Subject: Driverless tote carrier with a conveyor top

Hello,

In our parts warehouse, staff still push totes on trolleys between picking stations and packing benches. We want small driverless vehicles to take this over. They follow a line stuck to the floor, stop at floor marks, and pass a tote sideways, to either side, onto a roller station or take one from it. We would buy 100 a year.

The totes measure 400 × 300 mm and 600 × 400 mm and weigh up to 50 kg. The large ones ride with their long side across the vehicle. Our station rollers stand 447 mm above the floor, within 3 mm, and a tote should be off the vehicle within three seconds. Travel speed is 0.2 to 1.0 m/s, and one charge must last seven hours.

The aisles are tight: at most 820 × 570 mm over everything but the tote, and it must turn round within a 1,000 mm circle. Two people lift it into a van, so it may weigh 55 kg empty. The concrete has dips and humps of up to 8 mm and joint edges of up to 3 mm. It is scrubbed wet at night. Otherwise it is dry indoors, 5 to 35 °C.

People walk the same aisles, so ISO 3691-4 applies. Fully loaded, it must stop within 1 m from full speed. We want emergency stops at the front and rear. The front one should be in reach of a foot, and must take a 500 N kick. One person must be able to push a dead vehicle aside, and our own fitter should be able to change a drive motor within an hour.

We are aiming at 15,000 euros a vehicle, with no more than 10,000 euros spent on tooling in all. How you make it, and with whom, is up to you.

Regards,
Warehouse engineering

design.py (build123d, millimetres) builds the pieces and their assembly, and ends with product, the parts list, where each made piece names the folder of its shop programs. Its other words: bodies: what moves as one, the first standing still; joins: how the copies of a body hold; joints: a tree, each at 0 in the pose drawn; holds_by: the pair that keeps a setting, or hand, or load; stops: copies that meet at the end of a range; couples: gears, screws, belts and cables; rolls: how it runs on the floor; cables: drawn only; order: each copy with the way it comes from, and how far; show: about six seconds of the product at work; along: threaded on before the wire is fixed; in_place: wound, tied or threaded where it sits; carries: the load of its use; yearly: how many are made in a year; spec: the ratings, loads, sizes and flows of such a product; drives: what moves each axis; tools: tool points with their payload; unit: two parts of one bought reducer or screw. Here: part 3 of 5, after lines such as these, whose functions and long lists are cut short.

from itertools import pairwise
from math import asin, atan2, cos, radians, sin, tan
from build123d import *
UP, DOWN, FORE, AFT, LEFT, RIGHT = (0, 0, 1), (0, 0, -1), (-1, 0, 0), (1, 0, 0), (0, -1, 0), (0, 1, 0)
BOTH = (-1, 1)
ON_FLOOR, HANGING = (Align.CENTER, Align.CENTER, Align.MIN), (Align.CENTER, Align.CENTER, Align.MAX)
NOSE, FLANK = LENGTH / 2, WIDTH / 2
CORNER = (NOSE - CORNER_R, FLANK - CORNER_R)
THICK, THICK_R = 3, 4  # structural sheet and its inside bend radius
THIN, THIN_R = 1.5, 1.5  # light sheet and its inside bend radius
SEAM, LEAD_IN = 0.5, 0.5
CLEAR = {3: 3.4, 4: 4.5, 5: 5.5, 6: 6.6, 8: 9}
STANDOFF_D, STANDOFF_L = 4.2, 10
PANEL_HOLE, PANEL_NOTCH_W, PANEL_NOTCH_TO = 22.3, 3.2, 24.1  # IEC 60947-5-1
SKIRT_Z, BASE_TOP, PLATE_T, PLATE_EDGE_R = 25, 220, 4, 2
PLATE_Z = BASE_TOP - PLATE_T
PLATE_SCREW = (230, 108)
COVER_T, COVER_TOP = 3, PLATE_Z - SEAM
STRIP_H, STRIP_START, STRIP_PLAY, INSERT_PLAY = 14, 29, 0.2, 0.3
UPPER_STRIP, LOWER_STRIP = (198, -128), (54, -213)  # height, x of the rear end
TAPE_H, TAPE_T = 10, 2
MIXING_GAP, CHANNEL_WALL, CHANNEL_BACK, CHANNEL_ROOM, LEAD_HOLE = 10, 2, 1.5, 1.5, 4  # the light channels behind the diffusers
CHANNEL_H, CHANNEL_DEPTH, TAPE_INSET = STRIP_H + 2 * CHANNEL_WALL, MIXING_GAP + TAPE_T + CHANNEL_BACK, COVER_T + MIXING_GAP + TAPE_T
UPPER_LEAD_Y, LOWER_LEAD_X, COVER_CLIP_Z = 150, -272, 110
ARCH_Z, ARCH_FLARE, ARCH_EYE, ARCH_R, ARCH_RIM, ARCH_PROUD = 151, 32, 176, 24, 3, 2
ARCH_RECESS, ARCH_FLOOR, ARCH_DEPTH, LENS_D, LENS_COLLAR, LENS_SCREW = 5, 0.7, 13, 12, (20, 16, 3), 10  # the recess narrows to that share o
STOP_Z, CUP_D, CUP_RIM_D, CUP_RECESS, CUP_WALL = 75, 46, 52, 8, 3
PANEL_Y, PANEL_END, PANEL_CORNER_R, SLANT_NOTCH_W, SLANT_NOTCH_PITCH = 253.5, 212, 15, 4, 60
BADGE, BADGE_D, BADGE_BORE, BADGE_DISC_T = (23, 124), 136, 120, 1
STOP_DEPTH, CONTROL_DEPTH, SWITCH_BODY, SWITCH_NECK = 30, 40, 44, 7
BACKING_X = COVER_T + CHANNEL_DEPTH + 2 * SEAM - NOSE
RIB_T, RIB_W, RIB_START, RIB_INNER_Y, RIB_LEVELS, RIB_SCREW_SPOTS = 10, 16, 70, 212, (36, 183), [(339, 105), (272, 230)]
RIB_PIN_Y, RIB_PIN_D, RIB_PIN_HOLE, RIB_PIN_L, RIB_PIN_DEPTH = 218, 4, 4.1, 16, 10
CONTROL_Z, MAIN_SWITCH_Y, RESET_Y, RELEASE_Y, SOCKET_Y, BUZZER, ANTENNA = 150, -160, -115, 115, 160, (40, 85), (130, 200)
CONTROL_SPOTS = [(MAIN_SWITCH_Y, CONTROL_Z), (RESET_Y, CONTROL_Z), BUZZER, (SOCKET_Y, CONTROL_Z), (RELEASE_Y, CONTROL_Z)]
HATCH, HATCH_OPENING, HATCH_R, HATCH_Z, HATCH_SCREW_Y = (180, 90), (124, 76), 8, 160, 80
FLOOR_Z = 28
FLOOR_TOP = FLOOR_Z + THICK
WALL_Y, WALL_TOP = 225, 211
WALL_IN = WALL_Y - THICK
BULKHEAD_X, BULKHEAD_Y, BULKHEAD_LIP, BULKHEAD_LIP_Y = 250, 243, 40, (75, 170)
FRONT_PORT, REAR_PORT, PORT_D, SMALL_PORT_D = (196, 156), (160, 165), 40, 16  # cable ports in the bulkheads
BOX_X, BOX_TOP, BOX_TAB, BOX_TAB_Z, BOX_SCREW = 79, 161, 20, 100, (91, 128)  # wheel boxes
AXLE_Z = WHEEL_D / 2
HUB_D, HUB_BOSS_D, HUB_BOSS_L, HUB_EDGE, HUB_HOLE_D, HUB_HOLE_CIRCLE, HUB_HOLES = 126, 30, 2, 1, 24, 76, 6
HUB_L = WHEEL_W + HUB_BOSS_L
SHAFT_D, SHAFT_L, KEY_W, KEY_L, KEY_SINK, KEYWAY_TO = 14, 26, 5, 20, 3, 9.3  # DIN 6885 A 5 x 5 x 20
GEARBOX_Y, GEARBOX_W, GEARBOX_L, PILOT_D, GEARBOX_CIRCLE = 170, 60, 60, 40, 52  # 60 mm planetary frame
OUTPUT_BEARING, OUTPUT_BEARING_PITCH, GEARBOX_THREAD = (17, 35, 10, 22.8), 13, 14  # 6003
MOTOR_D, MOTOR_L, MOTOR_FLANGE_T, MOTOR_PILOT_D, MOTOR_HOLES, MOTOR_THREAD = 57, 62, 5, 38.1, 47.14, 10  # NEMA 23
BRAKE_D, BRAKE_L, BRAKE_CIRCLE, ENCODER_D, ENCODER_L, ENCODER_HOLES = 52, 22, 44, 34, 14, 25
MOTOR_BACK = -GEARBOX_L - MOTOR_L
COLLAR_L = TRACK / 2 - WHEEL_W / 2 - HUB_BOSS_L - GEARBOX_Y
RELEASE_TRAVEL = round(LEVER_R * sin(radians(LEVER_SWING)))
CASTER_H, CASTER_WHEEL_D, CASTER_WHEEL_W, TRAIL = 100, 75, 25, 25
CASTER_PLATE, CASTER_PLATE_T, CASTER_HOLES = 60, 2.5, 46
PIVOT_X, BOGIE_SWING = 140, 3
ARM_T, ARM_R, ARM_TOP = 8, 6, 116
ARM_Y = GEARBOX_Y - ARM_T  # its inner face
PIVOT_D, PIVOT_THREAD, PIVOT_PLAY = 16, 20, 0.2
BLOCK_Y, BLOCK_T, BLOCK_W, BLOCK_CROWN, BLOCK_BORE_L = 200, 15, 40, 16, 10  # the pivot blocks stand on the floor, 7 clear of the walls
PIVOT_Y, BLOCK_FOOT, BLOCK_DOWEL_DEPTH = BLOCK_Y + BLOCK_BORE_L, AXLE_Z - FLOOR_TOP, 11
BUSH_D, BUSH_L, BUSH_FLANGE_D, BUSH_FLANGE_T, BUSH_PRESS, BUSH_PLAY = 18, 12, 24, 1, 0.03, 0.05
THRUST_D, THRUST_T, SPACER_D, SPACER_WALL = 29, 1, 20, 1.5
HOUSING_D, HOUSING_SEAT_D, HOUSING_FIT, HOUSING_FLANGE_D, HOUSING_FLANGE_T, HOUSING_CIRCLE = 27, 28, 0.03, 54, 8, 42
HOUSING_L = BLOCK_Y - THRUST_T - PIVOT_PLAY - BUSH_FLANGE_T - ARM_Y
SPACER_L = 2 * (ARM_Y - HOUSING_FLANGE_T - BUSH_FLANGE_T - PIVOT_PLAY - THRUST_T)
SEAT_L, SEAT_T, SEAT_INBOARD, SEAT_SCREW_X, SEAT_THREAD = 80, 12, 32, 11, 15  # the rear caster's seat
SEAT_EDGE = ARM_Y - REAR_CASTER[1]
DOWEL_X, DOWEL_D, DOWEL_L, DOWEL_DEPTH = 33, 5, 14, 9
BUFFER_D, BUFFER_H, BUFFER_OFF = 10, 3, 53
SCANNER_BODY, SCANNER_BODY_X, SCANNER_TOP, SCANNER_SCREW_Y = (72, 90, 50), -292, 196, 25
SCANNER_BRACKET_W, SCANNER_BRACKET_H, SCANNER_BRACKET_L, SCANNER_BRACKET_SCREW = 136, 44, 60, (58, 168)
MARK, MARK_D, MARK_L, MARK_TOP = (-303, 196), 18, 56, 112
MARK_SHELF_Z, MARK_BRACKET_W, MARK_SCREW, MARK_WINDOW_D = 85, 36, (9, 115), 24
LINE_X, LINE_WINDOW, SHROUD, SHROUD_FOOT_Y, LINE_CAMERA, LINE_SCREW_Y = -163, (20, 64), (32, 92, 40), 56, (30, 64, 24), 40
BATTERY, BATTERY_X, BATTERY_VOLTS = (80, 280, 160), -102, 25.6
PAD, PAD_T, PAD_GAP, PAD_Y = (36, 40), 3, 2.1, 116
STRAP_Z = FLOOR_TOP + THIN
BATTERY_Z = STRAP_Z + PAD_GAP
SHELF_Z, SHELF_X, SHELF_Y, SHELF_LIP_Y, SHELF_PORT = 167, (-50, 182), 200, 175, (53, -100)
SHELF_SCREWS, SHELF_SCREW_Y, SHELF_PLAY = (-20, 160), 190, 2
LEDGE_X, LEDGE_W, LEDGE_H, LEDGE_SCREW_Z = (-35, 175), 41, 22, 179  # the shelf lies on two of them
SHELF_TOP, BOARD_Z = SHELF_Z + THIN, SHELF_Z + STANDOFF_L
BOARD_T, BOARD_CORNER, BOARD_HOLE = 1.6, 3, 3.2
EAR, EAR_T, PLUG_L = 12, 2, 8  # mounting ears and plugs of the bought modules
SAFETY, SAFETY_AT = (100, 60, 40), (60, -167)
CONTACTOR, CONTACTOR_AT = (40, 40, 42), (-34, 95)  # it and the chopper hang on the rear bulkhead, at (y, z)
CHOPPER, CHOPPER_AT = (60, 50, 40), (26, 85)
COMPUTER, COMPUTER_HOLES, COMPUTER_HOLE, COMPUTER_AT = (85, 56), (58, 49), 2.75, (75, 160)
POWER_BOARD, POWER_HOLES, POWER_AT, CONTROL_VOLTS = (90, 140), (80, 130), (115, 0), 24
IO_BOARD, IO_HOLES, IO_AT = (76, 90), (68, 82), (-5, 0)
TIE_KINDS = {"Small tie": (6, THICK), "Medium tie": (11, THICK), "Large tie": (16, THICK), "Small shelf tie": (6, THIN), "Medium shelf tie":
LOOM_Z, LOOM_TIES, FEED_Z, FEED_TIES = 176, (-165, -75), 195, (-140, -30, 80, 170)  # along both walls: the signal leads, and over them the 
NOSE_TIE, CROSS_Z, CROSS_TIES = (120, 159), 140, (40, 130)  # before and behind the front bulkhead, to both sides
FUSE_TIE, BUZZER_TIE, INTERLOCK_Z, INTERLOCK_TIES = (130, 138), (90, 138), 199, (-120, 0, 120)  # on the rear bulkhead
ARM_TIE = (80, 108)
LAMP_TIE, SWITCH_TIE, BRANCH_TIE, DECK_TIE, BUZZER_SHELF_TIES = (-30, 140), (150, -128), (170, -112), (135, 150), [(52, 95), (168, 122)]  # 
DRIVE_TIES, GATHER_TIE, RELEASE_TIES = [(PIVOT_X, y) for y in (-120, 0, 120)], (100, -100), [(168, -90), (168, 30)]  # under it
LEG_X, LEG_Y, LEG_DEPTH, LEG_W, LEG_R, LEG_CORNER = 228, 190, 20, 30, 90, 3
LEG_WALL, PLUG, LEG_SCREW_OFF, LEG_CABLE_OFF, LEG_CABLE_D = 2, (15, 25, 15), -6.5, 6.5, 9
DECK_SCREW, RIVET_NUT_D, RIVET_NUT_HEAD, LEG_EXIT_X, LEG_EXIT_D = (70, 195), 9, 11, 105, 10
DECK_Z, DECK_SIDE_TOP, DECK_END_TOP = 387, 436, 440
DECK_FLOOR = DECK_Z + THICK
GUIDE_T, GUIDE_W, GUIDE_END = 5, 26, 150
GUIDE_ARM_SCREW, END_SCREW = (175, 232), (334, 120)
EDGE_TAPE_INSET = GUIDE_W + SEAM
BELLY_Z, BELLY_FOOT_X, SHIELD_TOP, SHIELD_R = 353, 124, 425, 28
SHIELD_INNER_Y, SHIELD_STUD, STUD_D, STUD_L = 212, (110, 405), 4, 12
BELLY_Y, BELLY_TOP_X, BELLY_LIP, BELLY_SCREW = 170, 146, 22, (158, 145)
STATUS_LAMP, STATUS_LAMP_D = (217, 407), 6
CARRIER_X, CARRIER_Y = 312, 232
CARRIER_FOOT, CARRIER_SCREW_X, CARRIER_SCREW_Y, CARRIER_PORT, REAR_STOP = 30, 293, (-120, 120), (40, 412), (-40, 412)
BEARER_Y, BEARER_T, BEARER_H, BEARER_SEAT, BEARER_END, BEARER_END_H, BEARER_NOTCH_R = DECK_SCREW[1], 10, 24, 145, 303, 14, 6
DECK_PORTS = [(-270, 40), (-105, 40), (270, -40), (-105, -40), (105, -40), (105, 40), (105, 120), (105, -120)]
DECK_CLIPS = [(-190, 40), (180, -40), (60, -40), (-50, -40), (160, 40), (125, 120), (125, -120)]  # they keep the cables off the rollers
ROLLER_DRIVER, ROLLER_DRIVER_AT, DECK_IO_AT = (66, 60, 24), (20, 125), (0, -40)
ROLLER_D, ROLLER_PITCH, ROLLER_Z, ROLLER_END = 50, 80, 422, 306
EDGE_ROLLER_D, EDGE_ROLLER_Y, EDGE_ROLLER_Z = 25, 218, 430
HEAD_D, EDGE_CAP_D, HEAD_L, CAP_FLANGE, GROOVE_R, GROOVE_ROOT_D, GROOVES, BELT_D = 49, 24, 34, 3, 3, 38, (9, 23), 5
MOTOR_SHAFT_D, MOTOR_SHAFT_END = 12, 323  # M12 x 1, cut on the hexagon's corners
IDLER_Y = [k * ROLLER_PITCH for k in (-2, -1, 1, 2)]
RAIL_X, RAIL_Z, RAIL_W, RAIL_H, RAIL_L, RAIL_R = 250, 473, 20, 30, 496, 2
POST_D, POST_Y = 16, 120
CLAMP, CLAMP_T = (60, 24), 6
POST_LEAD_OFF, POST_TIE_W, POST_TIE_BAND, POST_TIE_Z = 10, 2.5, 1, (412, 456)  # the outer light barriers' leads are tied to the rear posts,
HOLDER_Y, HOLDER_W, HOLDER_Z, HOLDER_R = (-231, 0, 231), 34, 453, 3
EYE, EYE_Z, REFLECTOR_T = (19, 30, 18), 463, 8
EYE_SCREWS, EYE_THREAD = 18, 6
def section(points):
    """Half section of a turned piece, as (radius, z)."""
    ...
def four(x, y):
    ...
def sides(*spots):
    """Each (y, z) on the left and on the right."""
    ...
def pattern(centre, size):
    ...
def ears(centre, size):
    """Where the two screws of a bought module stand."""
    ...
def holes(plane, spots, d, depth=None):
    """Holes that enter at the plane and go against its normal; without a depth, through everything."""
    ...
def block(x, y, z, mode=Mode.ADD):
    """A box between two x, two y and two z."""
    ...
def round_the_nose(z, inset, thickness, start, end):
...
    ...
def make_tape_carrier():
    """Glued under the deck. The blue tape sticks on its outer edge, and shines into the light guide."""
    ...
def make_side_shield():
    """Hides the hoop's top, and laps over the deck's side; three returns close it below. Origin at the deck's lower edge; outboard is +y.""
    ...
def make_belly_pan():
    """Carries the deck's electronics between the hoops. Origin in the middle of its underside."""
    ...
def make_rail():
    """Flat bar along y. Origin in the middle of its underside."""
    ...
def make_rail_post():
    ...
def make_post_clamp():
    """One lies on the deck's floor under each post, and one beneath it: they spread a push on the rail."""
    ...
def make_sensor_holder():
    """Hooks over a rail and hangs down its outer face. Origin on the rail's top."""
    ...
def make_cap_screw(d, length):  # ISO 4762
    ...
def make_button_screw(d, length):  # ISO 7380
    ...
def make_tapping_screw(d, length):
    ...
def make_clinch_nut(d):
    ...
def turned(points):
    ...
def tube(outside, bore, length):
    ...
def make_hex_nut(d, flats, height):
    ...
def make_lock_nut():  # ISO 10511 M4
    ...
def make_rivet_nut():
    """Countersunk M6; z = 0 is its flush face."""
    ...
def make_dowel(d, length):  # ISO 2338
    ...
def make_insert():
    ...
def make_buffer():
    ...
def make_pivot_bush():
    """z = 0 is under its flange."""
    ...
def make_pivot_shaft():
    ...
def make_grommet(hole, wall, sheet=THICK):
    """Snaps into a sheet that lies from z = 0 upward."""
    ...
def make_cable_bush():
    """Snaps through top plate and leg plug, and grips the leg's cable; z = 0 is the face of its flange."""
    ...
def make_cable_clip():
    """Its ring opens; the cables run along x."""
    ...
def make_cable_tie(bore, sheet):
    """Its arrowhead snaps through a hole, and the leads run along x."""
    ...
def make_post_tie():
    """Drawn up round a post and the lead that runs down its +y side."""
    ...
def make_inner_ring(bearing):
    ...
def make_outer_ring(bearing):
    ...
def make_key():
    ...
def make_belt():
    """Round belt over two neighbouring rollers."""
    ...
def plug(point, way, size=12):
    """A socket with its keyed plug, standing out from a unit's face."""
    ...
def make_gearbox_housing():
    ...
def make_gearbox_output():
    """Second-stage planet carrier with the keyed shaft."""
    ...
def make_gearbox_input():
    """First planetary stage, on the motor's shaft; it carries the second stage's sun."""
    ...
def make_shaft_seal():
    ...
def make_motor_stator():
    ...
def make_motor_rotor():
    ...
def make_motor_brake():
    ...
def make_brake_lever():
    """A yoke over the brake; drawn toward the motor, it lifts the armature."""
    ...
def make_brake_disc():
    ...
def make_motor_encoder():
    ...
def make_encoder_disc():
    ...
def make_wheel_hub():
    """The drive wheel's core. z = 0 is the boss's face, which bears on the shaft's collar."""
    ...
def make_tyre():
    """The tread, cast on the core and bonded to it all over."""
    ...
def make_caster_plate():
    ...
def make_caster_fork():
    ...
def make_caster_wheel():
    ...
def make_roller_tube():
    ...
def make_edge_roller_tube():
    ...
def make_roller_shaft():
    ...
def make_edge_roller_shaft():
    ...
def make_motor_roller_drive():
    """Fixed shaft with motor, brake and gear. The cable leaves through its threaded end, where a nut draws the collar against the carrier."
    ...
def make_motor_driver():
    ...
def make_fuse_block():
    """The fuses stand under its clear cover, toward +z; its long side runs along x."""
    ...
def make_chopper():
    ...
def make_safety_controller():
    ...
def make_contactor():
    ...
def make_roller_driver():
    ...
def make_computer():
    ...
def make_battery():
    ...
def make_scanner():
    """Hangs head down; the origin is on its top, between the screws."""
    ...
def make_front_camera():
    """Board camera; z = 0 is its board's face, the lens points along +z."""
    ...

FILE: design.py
def make_line_camera():
    with BuildPart() as camera:
        Box(*LINE_CAMERA, align=ON_FLOOR)
        Box(LINE_CAMERA[0], SHROUD[1], EAR_T, align=ON_FLOOR)
        Cylinder(8, 8, align=HANGING)
        plug((0, 0, LINE_CAMERA[2]), UP)
        holes(Plane.XY, [(0, s * LINE_SCREW_Y) for s in BOTH], CLEAR[4])
    return camera.part


def make_mark_sensor():
    r = MARK_D / 2
    return turned([(0, -MARK_L), (r, -MARK_L), (r, -4), (r - 4, 0), (0, 0)])


def eye(depth):
    """Its back lies at x = 0."""
    with BuildPart() as housing:
        block((-depth, 0), (-EYE[1] / 2, EYE[1] / 2), (-EYE[2] / 2, EYE[2] / 2))
        chamfer(housing.edges().filter_by(Axis.X), 1.5)
        holes(Plane.YZ, [(s * EYE_SCREWS / 2, 0) for s in BOTH], 3, EYE_THREAD)
    return housing.part


def make_light_barrier():
    return eye(EYE[0])


def make_reflector():
    return eye(REFLECTOR_T)


def front_tape(end):
    with BuildPart() as tape:
        extrude(round_the_nose(-TAPE_H / 2, COVER_T + MIXING_GAP, TAPE_T, STRIP_START + CHANNEL_WALL, end - CHANNEL_WALL), TAPE_H)
    return tape.part


def make_upper_tape():
    return front_tape(UPPER_STRIP[1])


def make_lower_tape():
    return front_tape(LOWER_STRIP[1])


def make_edge_tape():
    with BuildPart() as tape:
        extrude(inside_the_guide(EDGE_TAPE_INSET, TAPE_T), GUIDE_T - SEAM)
    return tape.part

def lug():
    """Lies in a panel hole's notch."""
    block((10, PANEL_NOTCH_TO - PANEL_HOLE / 2 - 0.3), (-1.4, 1.4), (-THIN, -SEAM))


def panel_device(rim_d, rim_h, depth, front):
    """For a 22.3 hole: z = 0 is the panel's face. front: rest of the half section, from its rim to the axis."""
    with BuildPart() as device:
        revolve(section([(0, -depth), (11, -depth), (11, 0), (rim_d / 2, 0), (rim_d / 2, rim_h - 1), (rim_d / 2 - 1, rim_h), *front]), Axis.Z)
        lug()
    return device.part


def make_stop_button():
    return panel_device(36, 8, STOP_DEPTH, [(0, 8)])


def make_stop_head():
    with BuildPart() as head:
        revolve(section([(0, 8), (9, 8), (9, 11), (14, 12), (14, 20), (0, 21)]), Axis.Z)
        fillet(head.edges().filter_by(GeomType.CIRCLE).sort_by(Axis.Z)[-1], 3)
    return head.part


def make_main_switch():
    """Its body lies behind the panel, its nut and key in front."""
    with BuildPart() as switch:
        with BuildSketch(Plane.XY.offset(-COVER_T)):
            RectangleRounded(SWITCH_BODY, SWITCH_BODY, 4)
        extrude(amount=COVER_T - CONTROL_DEPTH)
        revolve(section([(0, -COVER_T), (11, -COVER_T), (11, SWITCH_NECK), (0, SWITCH_NECK)]), Axis.Z)
        lug()
        block((-9, 9), (-3, 3), (SWITCH_NECK, 2 * SWITCH_NECK))
    return switch.part


def make_reset_button():
    return panel_device(29, 5, CONTROL_DEPTH, [(10, 5), (10, 7), (0, 7)])


def make_buzzer():
    return panel_device(29, 6, CONTROL_DEPTH, [(3, 6), (3, 2), (0, 2)])


def make_charge_socket():
    return panel_device(30, 4, CONTROL_DEPTH, [(8.5, 4), (8.5, -12), (0, -12)])


def make_release_housing():
    """The handle's collar runs in its chamber."""
    back = 4 - CONTROL_DEPTH
    return panel_device(29, 4, CONTROL_DEPTH, [(3.05, 4), (3.05, back + 4 + RELEASE_TRAVEL), (6.05, back + 4 + RELEASE_TRAVEL), (6.05, back), (0, back)])


def make_release_handle():
    back = 4 - CONTROL_DEPTH
    with BuildPart() as handle:
        revolve(section([(0, back), (6, back), (6, back + 4), (3, back + 4), (3, 9), (0, 9)]), Axis.Z)
        with BuildSketch(Plane.XY.offset(9)):
            SlotOverall(50, 12)
        extrude(amount=5)
        fillet(handle.edges().group_by(Axis.Z)[-1], 2)
    return handle.part


def make_status_lamp():
    r = STATUS_LAMP_D / 2
    return turned([(0, -10), (r, -10), (r, 0), (r + 1, 0), (r + 1, 0.5), (r - 1, 1.5), (0, 1.5)])


def make_antenna():
    with BuildPart() as patch:
        Box(16, 60, THIN, align=ON_FLOOR)
    return patch.part


# ================================================================ places
def at(point, way=UP):
    """A place whose z points that way; where that is level, its x points up."""
    return Location(Plane(point, x_dir=AFT if way[2] else UP, z_dir=way))


def laid(spots, z, way=UP):
    return [at((x, y, z), way) for x, y in spots]


def behind(screws, grip):
    """Nuts on the far side of what the screws clamp."""
    return [place * Pos(0, 0, -grip) * Rot(180, 0, 0) for place in screws]


def raised(places, height):
    return [place * Pos(0, 0, height) for place in places]


ABOUT, OVER = Rot(0, 0, 180), Rot(180, 0, 0)
ENDS = [ABOUT, Pos()]  # front, rear

DRIVES = [at((0, -GEARBOX_Y, AXLE_Z), LEFT), at((0, GEARBOX_Y, AXLE_Z), RIGHT)]
OUTPUT_BEARINGS = [drive * Pos(0, 0, -OUTPUT_BEARING[2] - k * OUTPUT_BEARING_PITCH) for drive in DRIVES for k in (0, 1)]
HUB_WASHERS = raised(DRIVES, COLLAR_L + HUB_L)
GEARBOX_SCREWS = [drive * Pos(x, y, ARM_T) for drive in DRIVES for x, y in GEARBOX_SPOTS]
MOTOR_SCREWS, BRAKE_SCREWS, ENCODER_SCREWS = ([drive * place for drive in DRIVES for place in laid(spots, z, DOWN)] for spots, z in (
    (MOTOR_SPOTS, -GEARBOX_L - MOTOR_FLANGE_T), (BRAKE_SPOTS, MOTOR_BACK - BRAKE_L), (ENCODER_SPOTS, MOTOR_BACK - BRAKE_L - ENCODER_L)))

ARMS, MOTOR_PLATES = ([Location(Plane((0, y, AXLE_Z), AFT, LEFT)) for y in (-inner, inner + ARM_T)] for inner in (ARM_Y, GEARBOX_Y))
MOTOR_PLATE_SCREWS, PLATE_DOWELS = ([at((x, s * y, AXLE_Z + z), (0, s, 0)) for s in BOTH for x, z in spots] for y, spots in ((GEARBOX_Y + ARM_T, LAP_SCREW_SPOTS), (ARM_Y, LAP_DOWEL_SPOTS)))
HOUSINGS, BLOCKS = ([at((PIVOT_X, s * y, AXLE_Z), (0, s, 0)) for s in BOTH] for y in (ARM_Y, BLOCK_Y))
HOUSING_SCREWS = [housing * place for housing in HOUSINGS for place in laid(HOUSING_SPOTS, -HOUSING_FLANGE_T, DOWN)]
BUSHES = [housing * place for housing in HOUSINGS for place in (at((0, 0, -HOUSING_FLANGE_T), DOWN), Pos(0, 0, HOUSING_L))]
THRUST_WASHERS = raised(BUSHES, BUSH_FLANGE_T + PIVOT_PLAY)
PIVOT_SCREWS, BLOCK_SCREWS, BLOCK_DOWELS = raised(BLOCKS, BLOCK_T), laid(BLOCK_SCREW_SPOTS, FLOOR_Z, DOWN), laid(BLOCK_SPOTS, FLOOR_TOP + BLOCK_DOWEL_DEPTH, DOWN)
BUFFERS = laid([(PIVOT_X + x, y) for x, y in four(BUFFER_OFF, ARM_Y + ARM_T / 2)], FLOOR_TOP, DOWN)
BOX_SCREWS = [at((end * BOX_SCREW[0], s * (WALL_IN - THIN), BOX_SCREW[1]), (0, -s, 0)) for s in BOTH for end in BOTH]

CASTERS = [Pos(x, y, CASTER_H) for x, y in FRONT_CASTER_SPOTS + REAR_CASTER_SPOTS]
FRONT_CASTER_SCREWS, REAR_CASTER_SCREWS = ([caster * at((x, y, -CASTER_PLATE_T), DOWN) for caster in pair for x, y in CASTER_SPOTS] for pair in (CASTERS[:2], CASTERS[2:]))
SEATS = [caster * turn for caster, turn in zip(CASTERS[2:], ENDS)]
SEAT_SCREWS, DOWELS = ([seat * at((s * x, SEAT_EDGE + y, SEAT_T / 2), RIGHT) for seat in SEATS for s in BOTH] for x, y in ((SEAT_SCREW_X, ARM_T), (DOWEL_X, -DOWEL_L / 2)))

SCANNER_SCREWS = [Pos(SCANNER_BODY_X, s * SCANNER_SCREW_Y, SCANNER_TOP + THICK) for s in BOTH]
SCANNER_BRACKET_SCREWS = [at((-BULKHEAD_X - THICK, s * SCANNER_BRACKET_SCREW[0], SCANNER_BRACKET_SCREW[1]), FORE) for s in BOTH]
MARK_SPOTS = [(MARK[0], s * MARK[1]) for s in BOTH]
MARK_SCREWS = [at((-BULKHEAD_X - THIN, y + s * MARK_SCREW[0], MARK_SCREW[1]), FORE) for _, y in MARK_SPOTS for s in BOTH]
MARK_NUTS = laid(MARK_SPOTS, MARK_SHELF_Z + THIN) + laid(MARK_SPOTS, MARK_SHELF_Z, DOWN)
SHROUD_SCREWS = laid(SHROUD_SCREW_SPOTS, FLOOR_TOP + THICK)
LINE_CAMERA_SCREWS = [Pos(LINE_X, s * LINE_SCREW_Y, FLOOR_TOP + SHROUD[2] + EAR_T) for s in BOTH]
PORT_GROMMETS = [at((end * (BULKHEAD_X - THICK), *spot), (end, 0, 0)) for end, port in zip(BOTH, (FRONT_PORT, REAR_PORT)) for spot in sides(port)]

RIBS = [end * Pos(0, 0, z) * side for end in ENDS for side in (Pos(), OVER) for z in RIB_LEVELS]
RIB_PINS = [rib * at((BULKHEAD_X + RIB_PIN_DEPTH, RIB_PIN_Y, 0), FORE) for rib in RIBS[1::2]]
RIB_SCREWS = [at((rib * Pos(spot)).position - Vector(0, 0, RIB_T / 2 + THICK), DOWN) for rib in RIBS[::2] for spot in RIB_SCREW_SPOTS]
HATCH_SCREWS = [at((NOSE + COVER_T, s * HATCH_SCREW_Y, RIB_LEVELS[1]), AFT) for s in (1, -1)]
INSERTS = raised(RIB_SCREWS, -THICK) + raised(HATCH_SCREWS, -2 * COVER_T)
UPPER_STRIPS, LOWER_STRIPS = ([Pos(0, 0, z) * side for side in (OVER, Pos())] for z, _ in (UPPER_STRIP, LOWER_STRIP))
UPPER_LIPS, LOWER_LIPS = ([strip * Pos(0, 0, z) for strip in strips for z in (-CHANNEL_H / 2, STRIP_H / 2)] for strips in (UPPER_STRIPS, LOWER_STRIPS))
FRONT_CAMERA = at((ARCH_DEPTH - NOSE, 0, ARCH_EYE), FORE)
FRONT_CAMERA_SCREWS = [FRONT_CAMERA * at((-LENS_SCREW, s * LENS_SCREW, -3), DOWN) for s in BOTH]
STOP_BUTTONS = [at((CUP_RECESS - NOSE, 0, STOP_Z), FORE), at((NOSE, *REAR_STOP), AFT)]
CONTROLS = [at((NOSE, *spot), AFT) for spot in CONTROL_SPOTS]
RING_NUTS = behind(STOP_BUTTONS[:1], CUP_WALL) + CONTROLS[:1] + behind(CONTROLS[1:], COVER_T) + behind(STOP_BUTTONS[1:], THIN)
BACKING_SCREWS = laid(BACKING_SCREW_SPOTS, FLOOR_TOP + THICK)
BADGES = [at((BADGE[0], s * PANEL_Y, BADGE[1]), (0, s, 0)) for s in BOTH]
PANEL_PIN_PLACES, PANEL_SCREWS = laid(PANEL_TOP_SPOTS, WALL_TOP), laid(PANEL_FOOT_SPOTS, FLOOR_Z - THIN, DOWN)

STRAP_SCREWS = laid(STRAP_SCREW_SPOTS, STRAP_Z + THIN)
FLOOR_MODULE_SCREWS = laid(FLOOR_MODULE_SPOTS, FLOOR_TOP + EAR_T)
CONTACTOR_PLACE, CHOPPER_PLACE = (at((BULKHEAD_X - THICK, *spot), FORE) for spot in (CONTACTOR_AT, CHOPPER_AT))
BULKHEAD_MODULE_SCREWS = [at((BULKHEAD_X - THICK - EAR_T, *spot), FORE) for spot in BULKHEAD_MODULE_SPOTS]
FUSE_PLACE = Location(Plane.YZ) * Pos(0, HATCH_Z, BULKHEAD_X)
FUSE_SCREWS = [at((BULKHEAD_X + EAR_T, *spot), AFT) for spot in FUSE_SCREW_SPOTS]
SHELF_MODULE_SCREWS = laid(SHELF_MODULE_SPOTS, SHELF_TOP + EAR_T)
LEDGES = [Pos(sum(LEDGE_X) / 2, 0, SHELF_Z) * turn * Pos(0, WALL_IN, 0) for turn in ENDS]
LEDGE_SCREWS, SHELF_SCREW_PLACES = [at((x, s * (WALL_IN - THIN), LEDGE_SCREW_Z), (0, -s, 0)) for s in BOTH for x in SHELF_SCREWS], laid(SHELF_SCREW_SPOTS, SHELF_TOP)
SHELF_STANDOFFS, COMPUTER_STANDOFFS, BELLY_STANDOFFS = laid(SHELF_STANDOFF_SPOTS, SHELF_Z), laid(COMPUTER_SPOTS, SHELF_Z), laid(pattern(DECK_IO_AT, IO_HOLES), BELLY_Z)
SHELF_BOARD_SCREWS, COMPUTER_SCREWS, BELLY_BOARD_SCREWS = (raised(places, STANDOFF_L + BOARD_T) for places in (SHELF_STANDOFFS, COMPUTER_STANDOFFS, BELLY_STANDOFFS))
CLIPS = [at((LOWER_LEAD_X, s * (FLANK - COVER_T), COVER_CLIP_Z), (0, -s, 0)) for s in BOTH] + laid(DECK_CLIPS, DECK_FLOOR)

HOOPS = [turn * Pos(0, LEG_Y, BASE_TOP) for turn in ENDS]
LEG_PLUGS = [hoop * Pos(s * LEG_X, 0, 0) for hoop in HOOPS for s in BOTH]
LEG_SCREWS = [foot * at((0, LEG_SCREW_OFF, -PLATE_T), DOWN) for foot in LEG_PLUGS]
RIVET_NUTS = [hoop * Pos(s * DECK_SCREW[0], DECK_SCREW[1] - LEG_Y, DECK_Z - BASE_TOP) for hoop in HOOPS for s in BOTH]
DECK_SCREWS = raised(RIVET_NUTS, THICK + BEARER_H)
PLATE_SCREWS = laid(four(*PLATE_SCREW), BASE_TOP)
LEG_BUSHES = [hoop * Pos(LEG_X, LEG_CABLE_OFF, -PLATE_T) for hoop in HOOPS]
LEG_GROMMETS = [hoop * at((LEG_EXIT_X, LEG_WALL - LEG_W / 2, DECK_Z - BASE_TOP - LEG_DEPTH / 2), LEFT) for hoop in HOOPS]

CARRIER_SCREWS, BEARER_SCREWS = laid(CARRIER_SCREW_SPOTS, DECK_Z, DOWN), laid(BEARER_SCREW_SPOTS, DECK_Z, DOWN)
END_SCREWS, ARM_SCREWS, CAP_SCREWS = (laid(spots, DECK_Z - GUIDE_T, DOWN) for spots in (four(*END_SCREW), four(*GUIDE_ARM_SCREW), CAP_SCREW_SPOTS))
SHIELDS = [turn * Pos(0, FLANK, DECK_Z) for turn in ENDS]
SHIELD_STUDS = [shield * at((s * SHIELD_STUD[0], THIN, SHIELD_STUD[1] - DECK_Z), LEFT) for shield in SHIELDS for s in BOTH]
SHIELD_NUTS = raised(SHIELD_STUDS, THIN + THICK)
BELLY_SCREWS = laid(four(*BELLY_SCREW), DECK_Z - THIN, DOWN)
ROLLER_DRIVER_SCREWS = laid(ears(ROLLER_DRIVER_AT, ROLLER_DRIVER), BELLY_Z + THIN + EAR_T)
DECK_GROMMETS = [*laid(DECK_PORTS, DECK_Z), *[at((CARRIER_X, *spot), AFT) for spot in (CARRIER_PORT, REAR_STOP)]]
LIGHT_GUIDES = [end * Pos(0, 0, DECK_Z - GUIDE_T) for end in ENDS]

IDLERS = [at((-ROLLER_END, y, ROLLER_Z), FORE) for y in IDLER_Y]
EDGE_ROLLERS = [at((-ROLLER_END, s * EDGE_ROLLER_Y, EDGE_ROLLER_Z), FORE) for s in BOTH]
MOTOR_ROLLER = at((-ROLLER_END, 0, ROLLER_Z), FORE)
BELTS = [Pos(GROOVES[k % 2] - ROLLER_END, (k - 2) * ROLLER_PITCH, ROLLER_Z) for k in range(4)]

UPPER_CLAMPS = laid(four(RAIL_X, POST_Y), DECK_FLOOR)
LOWER_CLAMPS = behind(UPPER_CLAMPS, THICK)
POSTS, POST_SCREWS = raised(UPPER_CLAMPS, CLAMP_T), raised(LOWER_CLAMPS, CLAMP_T)
POST_TIES = [Pos(RAIL_X, s * POST_Y, z) * turn for s, turn in zip(BOTH, ENDS) for z in POST_TIE_Z]
HOLDERS = [end * Pos(RAIL_X, y, RAIL_Z + RAIL_H) for end in ENDS for y in HOLDER_Y]
EYES = [holder * Pos(RAIL_W / 2, 0, EYE_Z - RAIL_Z - RAIL_H) for holder in HOLDERS]
EYE_SCREW_PLACES = [place * at((THIN, s * EYE_SCREWS / 2, 0), AFT) for place in EYES for s in BOTH]

# clinch nuts of each size: the sheet that they are pressed into, and their places
M4_NUTS = {"Chassis tray-1": behind(PANEL_PIN_PLACES, THICK) + behind(PANEL_SCREWS + LEDGE_SCREWS + BOX_SCREWS, THIN + THICK) + behind(SHROUD_SCREWS + BACKING_SCREWS, 2 * THICK)
           + behind(FLOOR_MODULE_SCREWS, EAR_T + THICK),
           "Front bulkhead-1": behind(MARK_SCREWS, THIN + THICK),
           "Rear bulkhead-1": behind(BULKHEAD_MODULE_SCREWS + FUSE_SCREWS, EAR_T + THICK),
           "Shelf ledge-1": behind(SHELF_SCREW_PLACES[:2], 2 * THIN),
           "Shelf ledge-2": behind(SHELF_SCREW_PLACES[2:], 2 * THIN),
           "Electronics shelf-1": behind(SHELF_MODULE_SCREWS, EAR_T + THIN),
           "Deck pan-1": behind(ARM_SCREWS, GUIDE_T + THICK) + behind(BELLY_SCREWS, THIN + THICK),
           "Deck end cover-1": behind(END_SCREWS[:2], GUIDE_T + THICK + THIN),
           "Rear end cover-1": behind(END_SCREWS[2:], GUIDE_T + THICK + THIN),
           "Belly pan-1": behind(ROLLER_DRIVER_SCREWS, EAR_T + THIN)}
M5_NUTS = {"Chassis tray-1": behind(STRAP_SCREWS, 2 * THIN + THICK),
           "Front bulkhead-1": behind(SCANNER_BRACKET_SCREWS, 2 * THICK),
           "Front carrier-1": behind(CARRIER_SCREWS[:2], 2 * THICK),
           "Rear carrier-1": behind(CARRIER_SCREWS[2:], 2 * THICK)}
M6_NUTS = {"Front bridge-1": behind(FRONT_CASTER_SCREWS[:4], CASTER_PLATE_T + THICK),
           "Front bridge-2": behind(FRONT_CASTER_SCREWS[4:], CASTER_PLATE_T + THICK),
           "Front bulkhead-1": behind(PLATE_SCREWS[:2], PLATE_T + THICK),
           "Rear bulkhead-1": behind(PLATE_SCREWS[2:], PLATE_T + THICK)}
STANDOFFS = {"Electronics shelf-1": SHELF_STANDOFFS, "Belly pan-1": BELLY_STANDOFFS}
PRESSED_IN = {"M4 clinch nut": M4_NUTS, "M5 clinch nut": M5_NUTS, "M6 clinch nut": M6_NUTS, "Standoff": STANDOFFS, "Computer standoff": {"Electronics shelf-1": COMPUTER_STANDOFFS}}


def ties(points, way, run):
    """Cable ties that stand that way off a face, round leads that go along run."""
    return [Location(Plane(point, x_dir=run, z_dir=way)) for point in points]


def on_walls(places, z):
    return [tie for s in BOTH for tie in ties([(x, s * WALL_IN, z) for x in places], (0, -s, 0), AFT)]


def on_bulkhead(x, way, spots):
    return ties([(x, *spot) for spot in spots], way, RIGHT)


def on_shelf(way, run, *spots):
    return ties([(*spot, SHELF_TOP if way == UP else SHELF_Z) for spot in spots], way, run)


# cable ties of each kind: what they snap into, and their places
TIED = {"Small tie": {"Front bulkhead-1": on_bulkhead(-BULKHEAD_X, FORE, sides(NOSE_TIE)) + on_bulkhead(THICK - BULKHEAD_X, AFT, sides(*[(y, CROSS_Z) for y in CROSS_TIES])),
                      "Rear bulkhead-1": on_bulkhead(BULKHEAD_X - THICK, FORE, [(y, INTERLOCK_Z) for y in INTERLOCK_TIES]) + on_bulkhead(BULKHEAD_X, AFT, [BUZZER_TIE])},
        "Medium tie": {"Chassis tray-1": on_walls(FEED_TIES, FEED_Z), "Rear bulkhead-1": on_bulkhead(BULKHEAD_X - THICK, FORE, sides(FUSE_TIE))},
        "Large tie": {"Chassis tray-1": on_walls(LOOM_TIES, LOOM_Z)},
        "Small shelf tie": {"Electronics shelf-1": on_shelf(UP, RIGHT, DECK_TIE, BUZZER_SHELF_TIES[0]) + on_shelf(UP, AFT, BUZZER_SHELF_TIES[1]) + on_shelf(DOWN, RIGHT, *RELEASE_TIES)},
        "Medium shelf tie": {"Electronics shelf-1": on_shelf(UP, RIGHT, *[(LAMP_TIE[0], s * LAMP_TIE[1]) for s in BOTH]) + on_shelf(UP, AFT, SWITCH_TIE, BRANCH_TIE) + on_shelf(DOWN, RIGHT, *DRIVE_TIES)},
        "Large shelf tie": {"Electronics shelf-1": on_shelf(DOWN, AFT, GATHER_TIE)},
        "Arm tie": {f"Bogie arm-{n}": ties([(ARM_TIE[0], s * ARM_Y, ARM_TIE[1])], (0, -s, 0), AFT) for n, s in enumerate(BOTH, 1)}}


def everywhere(hosts):
    return [place for places in hosts.values() for place in places]


if __name__ == "__main__":
    def copies(piece, places):
        return [place * piece for place in places]

    dowel = make_dowel(DOWEL_D, DOWEL_L)
    m4_nut, m5_nut, m6_nut = (make_clinch_nut(d) for d in (4, 5, 6))
    m3x6, m4x8, m4x10, m4x12, m5x10, m5x16, m6x10, m6x12, m8x16 = (make_button_screw(*size) for size in ((3, 6), (4, 8), (4, 10), (4, 12), (5, 10), (5, 16), (6, 10), (6, 12), (8, 16)))
    assembly = Compound(children=[
        Pos(0, 0, FLOOR_Z) * make_chassis_tray(),  # Chassis tray-1
        ABOUT * Pos(BULKHEAD_X, 0, FLOOR_TOP) * make_front_bulkhead(),  # Front bulkhead-1
        Pos(BULKHEAD_X, 0, FLOOR_TOP) * make_rear_bulkhead(),  # Rear bulkhead-1
        *copies(make_front_bridge(), [Pos(*spot, FLOOR_TOP) * turn for spot, turn in zip(FRONT_CASTER_SPOTS, ENDS)]),  # Front bridge
        *copies(m4_nut, everywhere(M4_NUTS)),  # M4 clinch nut
        *copies(m5_nut, everywhere(M5_NUTS)),  # M5 clinch nut
        *copies(m6_nut, everywhere(M6_NUTS)),  # M6 clinch nut
        *copies(tube(STANDOFF_D, 3, STANDOFF_L), everywhere(STANDOFFS)),  # Standoff
        *copies(tube(STANDOFF_D, 2.5, STANDOFF_L), COMPUTER_STANDOFFS),  # Computer standoff
        *copies(make_grommet(PORT_D, 4), PORT_GROMMETS),  # Bulkhead grommet
        at((BULKHEAD_X - THICK, RELEASE_Y, CONTROL_Z), AFT) * make_grommet(SMALL_PORT_D, 3),  # Release grommet-1
        at((THICK - BULKHEAD_X, 0, STOP_Z), FORE) * make_grommet(SMALL_PORT_D, 3),  # Stop grommet-1
        Pos(*SHELF_PORT, SHELF_Z) * make_grommet(PORT_D, 4, THIN),  # Shelf grommet-1
        *copies(make_cable_clip(), CLIPS),  # Cable clip
        *copies(make_cable_tie(*TIE_KINDS["Small tie"]), everywhere(TIED["Small tie"])),  # Small tie
        *copies(make_cable_tie(*TIE_KINDS["Medium tie"]), everywhere(TIED["Medium tie"])),  # Medium tie
        *copies(make_cable_tie(*TIE_KINDS["Large tie"]), everywhere(TIED["Large tie"])),  # Large tie
        *copies(make_cable_tie(*TIE_KINDS["Small shelf tie"]), everywhere(TIED["Small shelf tie"])),  # Small shelf tie
        *copies(make_cable_tie(*TIE_KINDS["Medium shelf tie"]), everywhere(TIED["Medium shelf tie"])),  # Medium shelf tie
        *copies(make_cable_tie(*TIE_KINDS["Large shelf tie"]), everywhere(TIED["Large shelf tie"])),  # Large shelf tie
        *copies(make_cable_tie(*TIE_KINDS["Arm tie"]), everywhere(TIED["Arm tie"])),  # Arm tie
        Pos(0, -WALL_IN, FLOOR_TOP) * make_left_wheel_box(),  # Left wheel box-1
        Pos(0, WALL_IN, FLOOR_TOP) * make_right_wheel_box(),  # Right wheel box-1
        *copies(m4x8, BOX_SCREWS),  # Wheel box screw

        at((PIVOT_X, 0, AXLE_Z), RIGHT) * make_pivot_shaft(),  # Pivot shaft-1
        at((PIVOT_X, -SPACER_L / 2, AXLE_Z), RIGHT) * make_pivot_spacer(),  # Pivot spacer-1
        *copies(tube(THRUST_D, PIVOT_D + 0.1, THRUST_T), THRUST_WASHERS),  # Thrust washer
        *copies(make_pivot_block(), BLOCKS),  # Pivot block
        *copies(m8x16, PIVOT_SCREWS),  # Pivot screw
        *copies(dowel, BLOCK_DOWELS),  # Block dowel
        *copies(make_button_screw(6, 16), BLOCK_SCREWS),  # Block screw
        *copies(make_buffer(), BUFFERS),  # Buffer
        *copies(make_bogie_arm(), ARMS),  # Bogie arm
        *copies(make_pivot_housing(), HOUSINGS),  # Pivot housing
        *copies(make_pivot_bush(), BUSHES),  # Pivot bush
        *copies(m5x16, HOUSING_SCREWS),  # Housing screw
        *copies(make_caster_seat(), SEATS),  # Caster seat
        *copies(dowel, DOWELS),  # Dowel
        *copies(make_cap_screw(6, 20), SEAT_SCREWS),  # Seat screw
        *copies(dowel, PLATE_DOWELS),  # Plate dowel
        *copies(make_motor_plate(), MOTOR_PLATES),  # Motor plate
        *copies(m5x16, MOTOR_PLATE_SCREWS),  # Motor plate screw
        *copies(make_gearbox_housing(), DRIVES),  # Gearbox housing
        *copies(make_gearbox_output(), DRIVES),  # Gearbox output
        *copies(make_gearbox_input(), DRIVES),  # Gearbox input
        *copies(make_inner_ring(OUTPUT_BEARING), OUTPUT_BEARINGS),  # Output bearing inner ring
        *copies(make_outer_ring(OUTPUT_BEARING), OUTPUT_BEARINGS),  # Output bearing outer ring
        *copies(make_shaft_seal(), DRIVES),  # Shaft seal
        *copies(make_motor_stator(), DRIVES),  # Motor stator
        *copies(make_motor_rotor(), DRIVES),  # Motor rotor
        *copies(make_cap_screw(4, 12), MOTOR_SCREWS),  # Motor screw
        *copies(make_motor_brake(), DRIVES),  # Motor brake
        *copies(make_brake_disc(), DRIVES),  # Brake disc
        *copies(make_brake_lever(), DRIVES),  # Brake lever
        *copies(make_cap_screw(3, 30), BRAKE_SCREWS),  # Brake screw
        *copies(make_motor_encoder(), DRIVES),  # Motor encoder
        *copies(make_encoder_disc(), DRIVES),  # Encoder disc
        *copies(make_cap_screw(3, 20), ENCODER_SCREWS),  # Encoder screw

        *copies(m5x16, GEARBOX_SCREWS),  # Gearbox screw
        *copies(make_key(), [drive * Pos(SHAFT_D / 2 - KEY_SINK, 0, COLLAR_L + SHAFT_L / 2) for drive in DRIVES]),  # Key
        *copies(make_wheel_hub(), raised(DRIVES, COLLAR_L)),  # Wheel hub
        *copies(make_tyre(), raised(DRIVES, COLLAR_L + HUB_BOSS_L)),  # Tyre
        *copies(tube(25, 5.3, 2), HUB_WASHERS),  # Hub washer
        *copies(make_cap_screw(5, 12), raised(HUB_WASHERS, 2)),  # Hub screw

        *copies(make_caster_plate(), CASTERS),  # Caster plate
        *copies(make_caster_fork(), CASTERS),  # Caster fork
        *copies(make_caster_wheel(), [caster * at((TRAIL, 0, CASTER_WHEEL_D / 2 - CASTER_H), RIGHT) for caster in CASTERS]),  # Caster wheel
        *copies(m6x10, FRONT_CASTER_SCREWS),  # Front caster screw
        *copies(m6x12, REAR_CASTER_SCREWS),  # Rear caster screw

        Pos(-BULKHEAD_X, 0, SCANNER_TOP) * make_scanner_bracket(),  # Scanner bracket-1
        Pos(SCANNER_BODY_X, 0, SCANNER_TOP) * make_scanner(),  # Laser scanner-1
        *copies(m5x10, SCANNER_SCREWS),  # Scanner screw
        *copies(m5x10, SCANNER_BRACKET_SCREWS),  # Scanner bracket screw
        *copies(make_mark_bracket(), [Pos(-BULKHEAD_X, y, MARK_SHELF_Z) for _, y in MARK_SPOTS]),  # Mark bracket
        *copies(m4x8, MARK_SCREWS),  # Mark bracket screw
        *copies(make_mark_sensor(), laid(MARK_SPOTS, MARK_TOP)),  # Mark sensor
        *copies(make_hex_nut(MARK_D, 24, 4), MARK_NUTS),  # Sensor nut
        Pos(LINE_X, 0, FLOOR_TOP) * make_camera_shroud(),  # Camera shroud-1
        *copies(m4x10, SHROUD_SCREWS),  # Shroud screw
        Pos(LINE_X, 0, FLOOR_TOP + SHROUD[2]) * make_line_camera(),  # Line camera-1
        *copies(make_tapping_screw(4.2, 13), LINE_CAMERA_SCREWS),  # Line camera screw

        make_front_cover(),  # Front cover-1
        make_rear_cover(),  # Rear cover-1
        *copies(make_cover_rib(), RIBS),  # Cover rib
        *copies(make_dowel(RIB_PIN_D, RIB_PIN_L), RIB_PINS),  # Rib pin
        *copies(make_insert(), INSERTS),  # Insert
        *copies(m4x10, RIB_SCREWS),  # Rib screw
        Location(Plane.YZ) * Pos(0, HATCH_Z, NOSE) * make_fuse_hatch(),  # Fuse hatch-1
        *copies(m4x12, HATCH_SCREWS),  # Hatch screw
        *copies(make_upper_diffuser(), UPPER_STRIPS),  # Upper diffuser
        *copies(make_lower_diffuser(), LOWER_STRIPS),  # Lower diffuser
        *copies(make_upper_channel_lip(), UPPER_LIPS),  # Upper channel lip
        *copies(make_lower_channel_lip(), LOWER_LIPS),  # Lower channel lip
        *copies(make_upper_channel_back(), UPPER_STRIPS),  # Upper channel back
        *copies(make_lower_channel_back(), LOWER_STRIPS),  # Lower channel back
        *copies(make_upper_tape(), UPPER_STRIPS),  # Upper LED tape
        *copies(make_lower_tape(), LOWER_STRIPS),  # Lower LED tape
        Pos(-NOSE, 0, 0) * make_camera_bezel(),  # Camera bezel-1
        FRONT_CAMERA * make_front_camera(),  # Front camera-1
        *copies(make_tapping_screw(2.2, 8), FRONT_CAMERA_SCREWS),  # Front camera screw
        at((-NOSE, 0, STOP_Z), FORE) * make_stop_cup(),  # Stop cup-1
        Pos(BACKING_X, 0, FLOOR_TOP) * make_stop_backing(),  # Stop backing-1
        *copies(m4x10, BACKING_SCREWS),  # Backing screw
        *copies(make_stop_button(), STOP_BUTTONS),  # Stop button
        *copies(make_stop_head(), STOP_BUTTONS),  # Stop button head
        CONTROLS[0] * make_main_switch(),  # Main switch-1
        CONTROLS[1] * make_reset_button(),  # Reset button-1
        CONTROLS[2] * make_buzzer(),  # Buzzer-1
        CONTROLS[3] * make_charge_socket(),  # Charge socket-1
        CONTROLS[4] * make_release_housing(),  # Release housing-1
        CONTROLS[4] * make_release_handle(),  # Release handle-1
        *copies(make_hex_nut(22, 26, 5), RING_NUTS),  # Ring nut
        at((NOSE - COVER_T, *ANTENNA), FORE) * make_antenna(),  # Antenna-1
        Pos(0, -PANEL_Y, 0) * make_left_side_panel(),  # Left side panel-1
        Pos(0, PANEL_Y, 0) * make_right_side_panel(),  # Right side panel-1
        *copies(make_cap_screw(4, 6), PANEL_PIN_PLACES),  # Panel pin screw
        *copies(m4x8, PANEL_SCREWS),  # Panel screw
        *copies(make_badge_ring(), BADGES),  # Badge ring
        *copies(make_badge_disc(), BADGES),  # Badge disc

        Pos(BATTERY_X, 0, FLOOR_TOP) * make_battery_tray(),  # Battery tray-1
        Pos(BATTERY_X, 0, BATTERY_Z) * make_battery(),  # Battery-1
        *copies(make_battery_pad(), [Pos(BATTERY_X, s * PAD_Y, z) for z in (STRAP_Z, BATTERY_Z + BATTERY[2] + PAD_GAP - PAD_T) for s in BOTH]),  # Battery pad
        Pos(BATTERY_X, 0, STRAP_Z) * make_battery_strap(),  # Battery strap-1
        *copies(m5x10, STRAP_SCREWS),  # Strap screw
        *copies(make_motor_driver(), laid(MOTOR_DRIVER_SPOTS, FLOOR_TOP)),  # Motor driver
        *copies(m4x8, FLOOR_MODULE_SCREWS),  # Floor module screw
        FUSE_PLACE * make_fuse_block(),  # Fuse block-1
        *copies(m4x8, FUSE_SCREWS),  # Fuse block screw
        CONTACTOR_PLACE * make_contactor(),  # Contactor-1
        CHOPPER_PLACE * make_chopper(),  # Brake chopper-1
        *copies(m4x8, BULKHEAD_MODULE_SCREWS),  # Bulkhead module screw
        *copies(make_shelf_ledge(), LEDGES),  # Shelf ledge
        *copies(m4x8, LEDGE_SCREWS),  # Ledge screw
        Pos(0, 0, SHELF_Z) * make_electronics_shelf(),  # Electronics shelf-1
        *copies(make_button_screw(4, 6), SHELF_SCREW_PLACES),  # Shelf screw
        Pos(*POWER_AT, BOARD_Z) * make_power_board(),  # Power board-1
        *copies(make_light_and_sensor_board(), [Pos(*IO_AT, BOARD_Z), Pos(*DECK_IO_AT, BELLY_Z + STANDOFF_L)]),  # Light and sensor board
        Pos(*COMPUTER_AT, BOARD_Z) * make_computer(),  # Computer-1
        *copies(m3x6, SHELF_BOARD_SCREWS),  # Board screw
        *copies(make_button_screw(2.5, 6), COMPUTER_SCREWS),  # Computer screw
        Pos(*SAFETY_AT, SHELF_TOP) * make_safety_controller(),  # Safety controller-1
        *copies(m4x8, SHELF_MODULE_SCREWS),  # Shelf module screw

        Pos(0, 0, PLATE_Z) * make_top_plate(),  # Top plate-1
        *copies(m6x12, PLATE_SCREWS),  # Top plate screw
        *copies(make_leg_hoop(), HOOPS),  # Leg hoop
        *copies(make_leg_plug(), LEG_PLUGS),  # Leg plug
        *copies(m8x16, LEG_SCREWS),  # Leg screw
        *copies(make_cable_bush(), LEG_BUSHES),  # Cable bush
        *copies(make_grommet(LEG_EXIT_D, 1.5, LEG_WALL), LEG_GROMMETS),  # Leg grommet
        *copies(make_rivet_nut(), RIVET_NUTS),  # Rivet nut
        *copies(make_cap_screw(6, 40), DECK_SCREWS),  # Deck screw

        Pos(0, 0, DECK_Z) * make_deck_pan(),  # Deck pan-1
        ABOUT * Pos(CARRIER_X, 0, DECK_FLOOR) * make_front_carrier(),  # Front carrier-1
        Pos(CARRIER_X, 0, DECK_FLOOR) * make_rear_carrier(),  # Rear carrier-1
        *copies(m5x10, CARRIER_SCREWS),  # Carrier screw
        *copies(make_deck_bearer(), [Pos(0, s * BEARER_Y, DECK_FLOOR) for s in BOTH]),  # Deck bearer
        *copies(m5x16, BEARER_SCREWS),  # Bearer screw
        *copies(make_grommet(SMALL_PORT_D, 3), DECK_GROMMETS),  # Deck grommet
        ABOUT * Pos(NOSE, 0, DECK_FLOOR) * make_deck_end_cover(),  # Deck end cover-1
        Pos(NOSE, 0, DECK_FLOOR) * make_rear_end_cover(),  # Rear end cover-1
        *copies(make_right_corner_cap(), [end * Pos(*CORNER, DECK_FLOOR) for end in ENDS]),  # Right corner cap
        *copies(make_left_corner_cap(), [end * Pos(CORNER[0], -CORNER[1], DECK_FLOOR) for end in ENDS]),  # Left corner cap
        *copies(make_edge_light_guide(), LIGHT_GUIDES),  # Edge light guide
        *copies(make_tape_carrier(), LIGHT_GUIDES),  # Tape carrier
        *copies(make_edge_tape(), LIGHT_GUIDES),  # Edge LED tape
        *copies(m4x12, END_SCREWS + ARM_SCREWS),  # Guide screw
        *copies(make_tapping_screw(4.2, 19), CAP_SCREWS),  # Corner cap screw
        *copies(make_side_shield(), SHIELDS),  # Side shield
        *copies(turned([(0, 0), (STUD_D / 2, 0), (STUD_D / 2, STUD_L), (0, STUD_L)]), SHIELD_STUDS),  # Shield stud
        *copies(make_lock_nut(), SHIELD_NUTS),  # Shield nut
        at((STATUS_LAMP[0], -FLANK, STATUS_LAMP[1]), LEFT) * make_status_lamp(),  # Status lamp-1
        Pos(0, 0, BELLY_Z) * make_belly_pan(),  # Belly pan-1
        *copies(m4x8, BELLY_SCREWS),  # Belly screw
        *copies(m3x6, BELLY_BOARD_SCREWS),  # Deck board screw
        Pos(*ROLLER_DRIVER_AT, BELLY_Z + THIN) * make_roller_driver(),  # Roller driver-1
        *copies(m4x8, ROLLER_DRIVER_SCREWS),  # Roller driver screw

        MOTOR_ROLLER * make_roller_tube(),  # Motor roller-1
        MOTOR_ROLLER * make_motor_roller_drive(),  # Motor roller drive-1
        at((CARRIER_X + THICK, 0, ROLLER_Z), AFT) * make_hex_nut(MOTOR_SHAFT_D, 19, 6),  # Motor roller nut-1
        *copies(make_roller_tube(), IDLERS),  # Roller tube
        *copies(make_roller_shaft(), IDLERS),  # Roller shaft
        *copies(make_belt(), BELTS),  # Belt
        *copies(make_edge_roller_tube(), EDGE_ROLLERS),  # Edge roller tube
        *copies(make_edge_roller_shaft(), EDGE_ROLLERS),  # Edge roller shaft

        *copies(make_rail(), [Pos(s * RAIL_X, 0, RAIL_Z) for s in BOTH]),  # Rail
        *copies(make_rail_post(), POSTS),  # Rail post
        *copies(make_post_clamp(), UPPER_CLAMPS + LOWER_CLAMPS),  # Post clamp
        *copies(make_button_screw(6, 25), POST_SCREWS),  # Post screw
        *copies(make_post_tie(), POST_TIES),  # Post tie
        *copies(make_sensor_holder(), HOLDERS),  # Sensor holder
        *copies(m4x10, raised(HOLDERS, THIN)),  # Holder screw
        *copies(make_reflector(), EYES[:3]),  # Reflector
        *copies(make_light_barrier(), EYES[3:]),  # Light barrier
        *copies(m3x6, EYE_SCREW_PLACES),  # Sensor screw
    ])


# ================================================================ harness
def cable(d, *corners, finish="black rubber", on=()):
    """Runs straight from corner to corner, and round each on three diameters' radius, or on the corner's fourth number. on: the bodies that its first points are fast to."""
    points, bodies = [Vector(tuple(c)[:3]) for c in corners], [*on, *["frame"] * len(corners)]
    ways = [(b - a).normalized() for a, b in pairwise(points)]
    through = [[bodies[0], tuple(points[0]), tuple(ways[0])]]
    for corner, point, body, (before, after) in zip(corners[1:], points[1:], bodies[1:], pairwise(ways)):
        setback = (*corner, 3.2 * d)[3] * tan(radians(before.get_angle(after) / 2))
        through += [[body, tuple(point - before * setback), tuple(before)], [body, tuple(point + after * setback), tuple(after)]]
    return {"d": d, "finish": finish, "through": [*through, ["frame", tuple(points[-1]), tuple(ways[-1])]]}


def lead(place, socket):
    """The end of a unit's plug."""
    return (place * Pos(Vector(socket[0]) + Vector(socket[1]) * PLUG_L)).position


def mouth(centre, z, size, socket):
    """The mouth of a socket at a board's edge."""
    way, along = socket
    sign = 1 if way[0] == "+" else -1
    x, y = (sign * size[0] / 2, along) if way[1] == "x" else (along, sign * size[1] / 2)
    return Vector(centre[0] + x, centre[1] + y, z + BOARD_T + 4)


# where each lead lies in a tie, across and up from the tie's middle
LOOM_SEATS = {"high outer": (3.2, 3), "high inner": (-3.2, 3), "low inner": (-4.4, -3), "upper tape": (0, -1.2), "lower tape": (4.4, -3), "mark": (0, -5.5)}
ARM_SEATS = {"motor": (3.2, 3), "encoder": (-3.5, 3), "brake": (-3.5, -3), "release": (3.2, -3.5)}
DRIVE_SEATS = {"motor": (2.3, 0), "encoder": (-2.4, 2.2), "brake": (-2.4, -2)}
# under the shelf: a lead's seat in the gathering tie, and its place in the shelf's port
GATHERED = {"left brake": (-5, 0, -4.5, -12), "left encoder": (-2.5, 4.5, -9.5, -8), "contactor": (-2.3, -4.6, 13, -4), "left drive": (2.3, -4.6, -7, 0),
            "right encoder": (2.3, 4.6, 4.5, 4), "right brake": (0.5, 0, 9.5, 7.5), "right drive": (5, 0, 7, 11.5)}
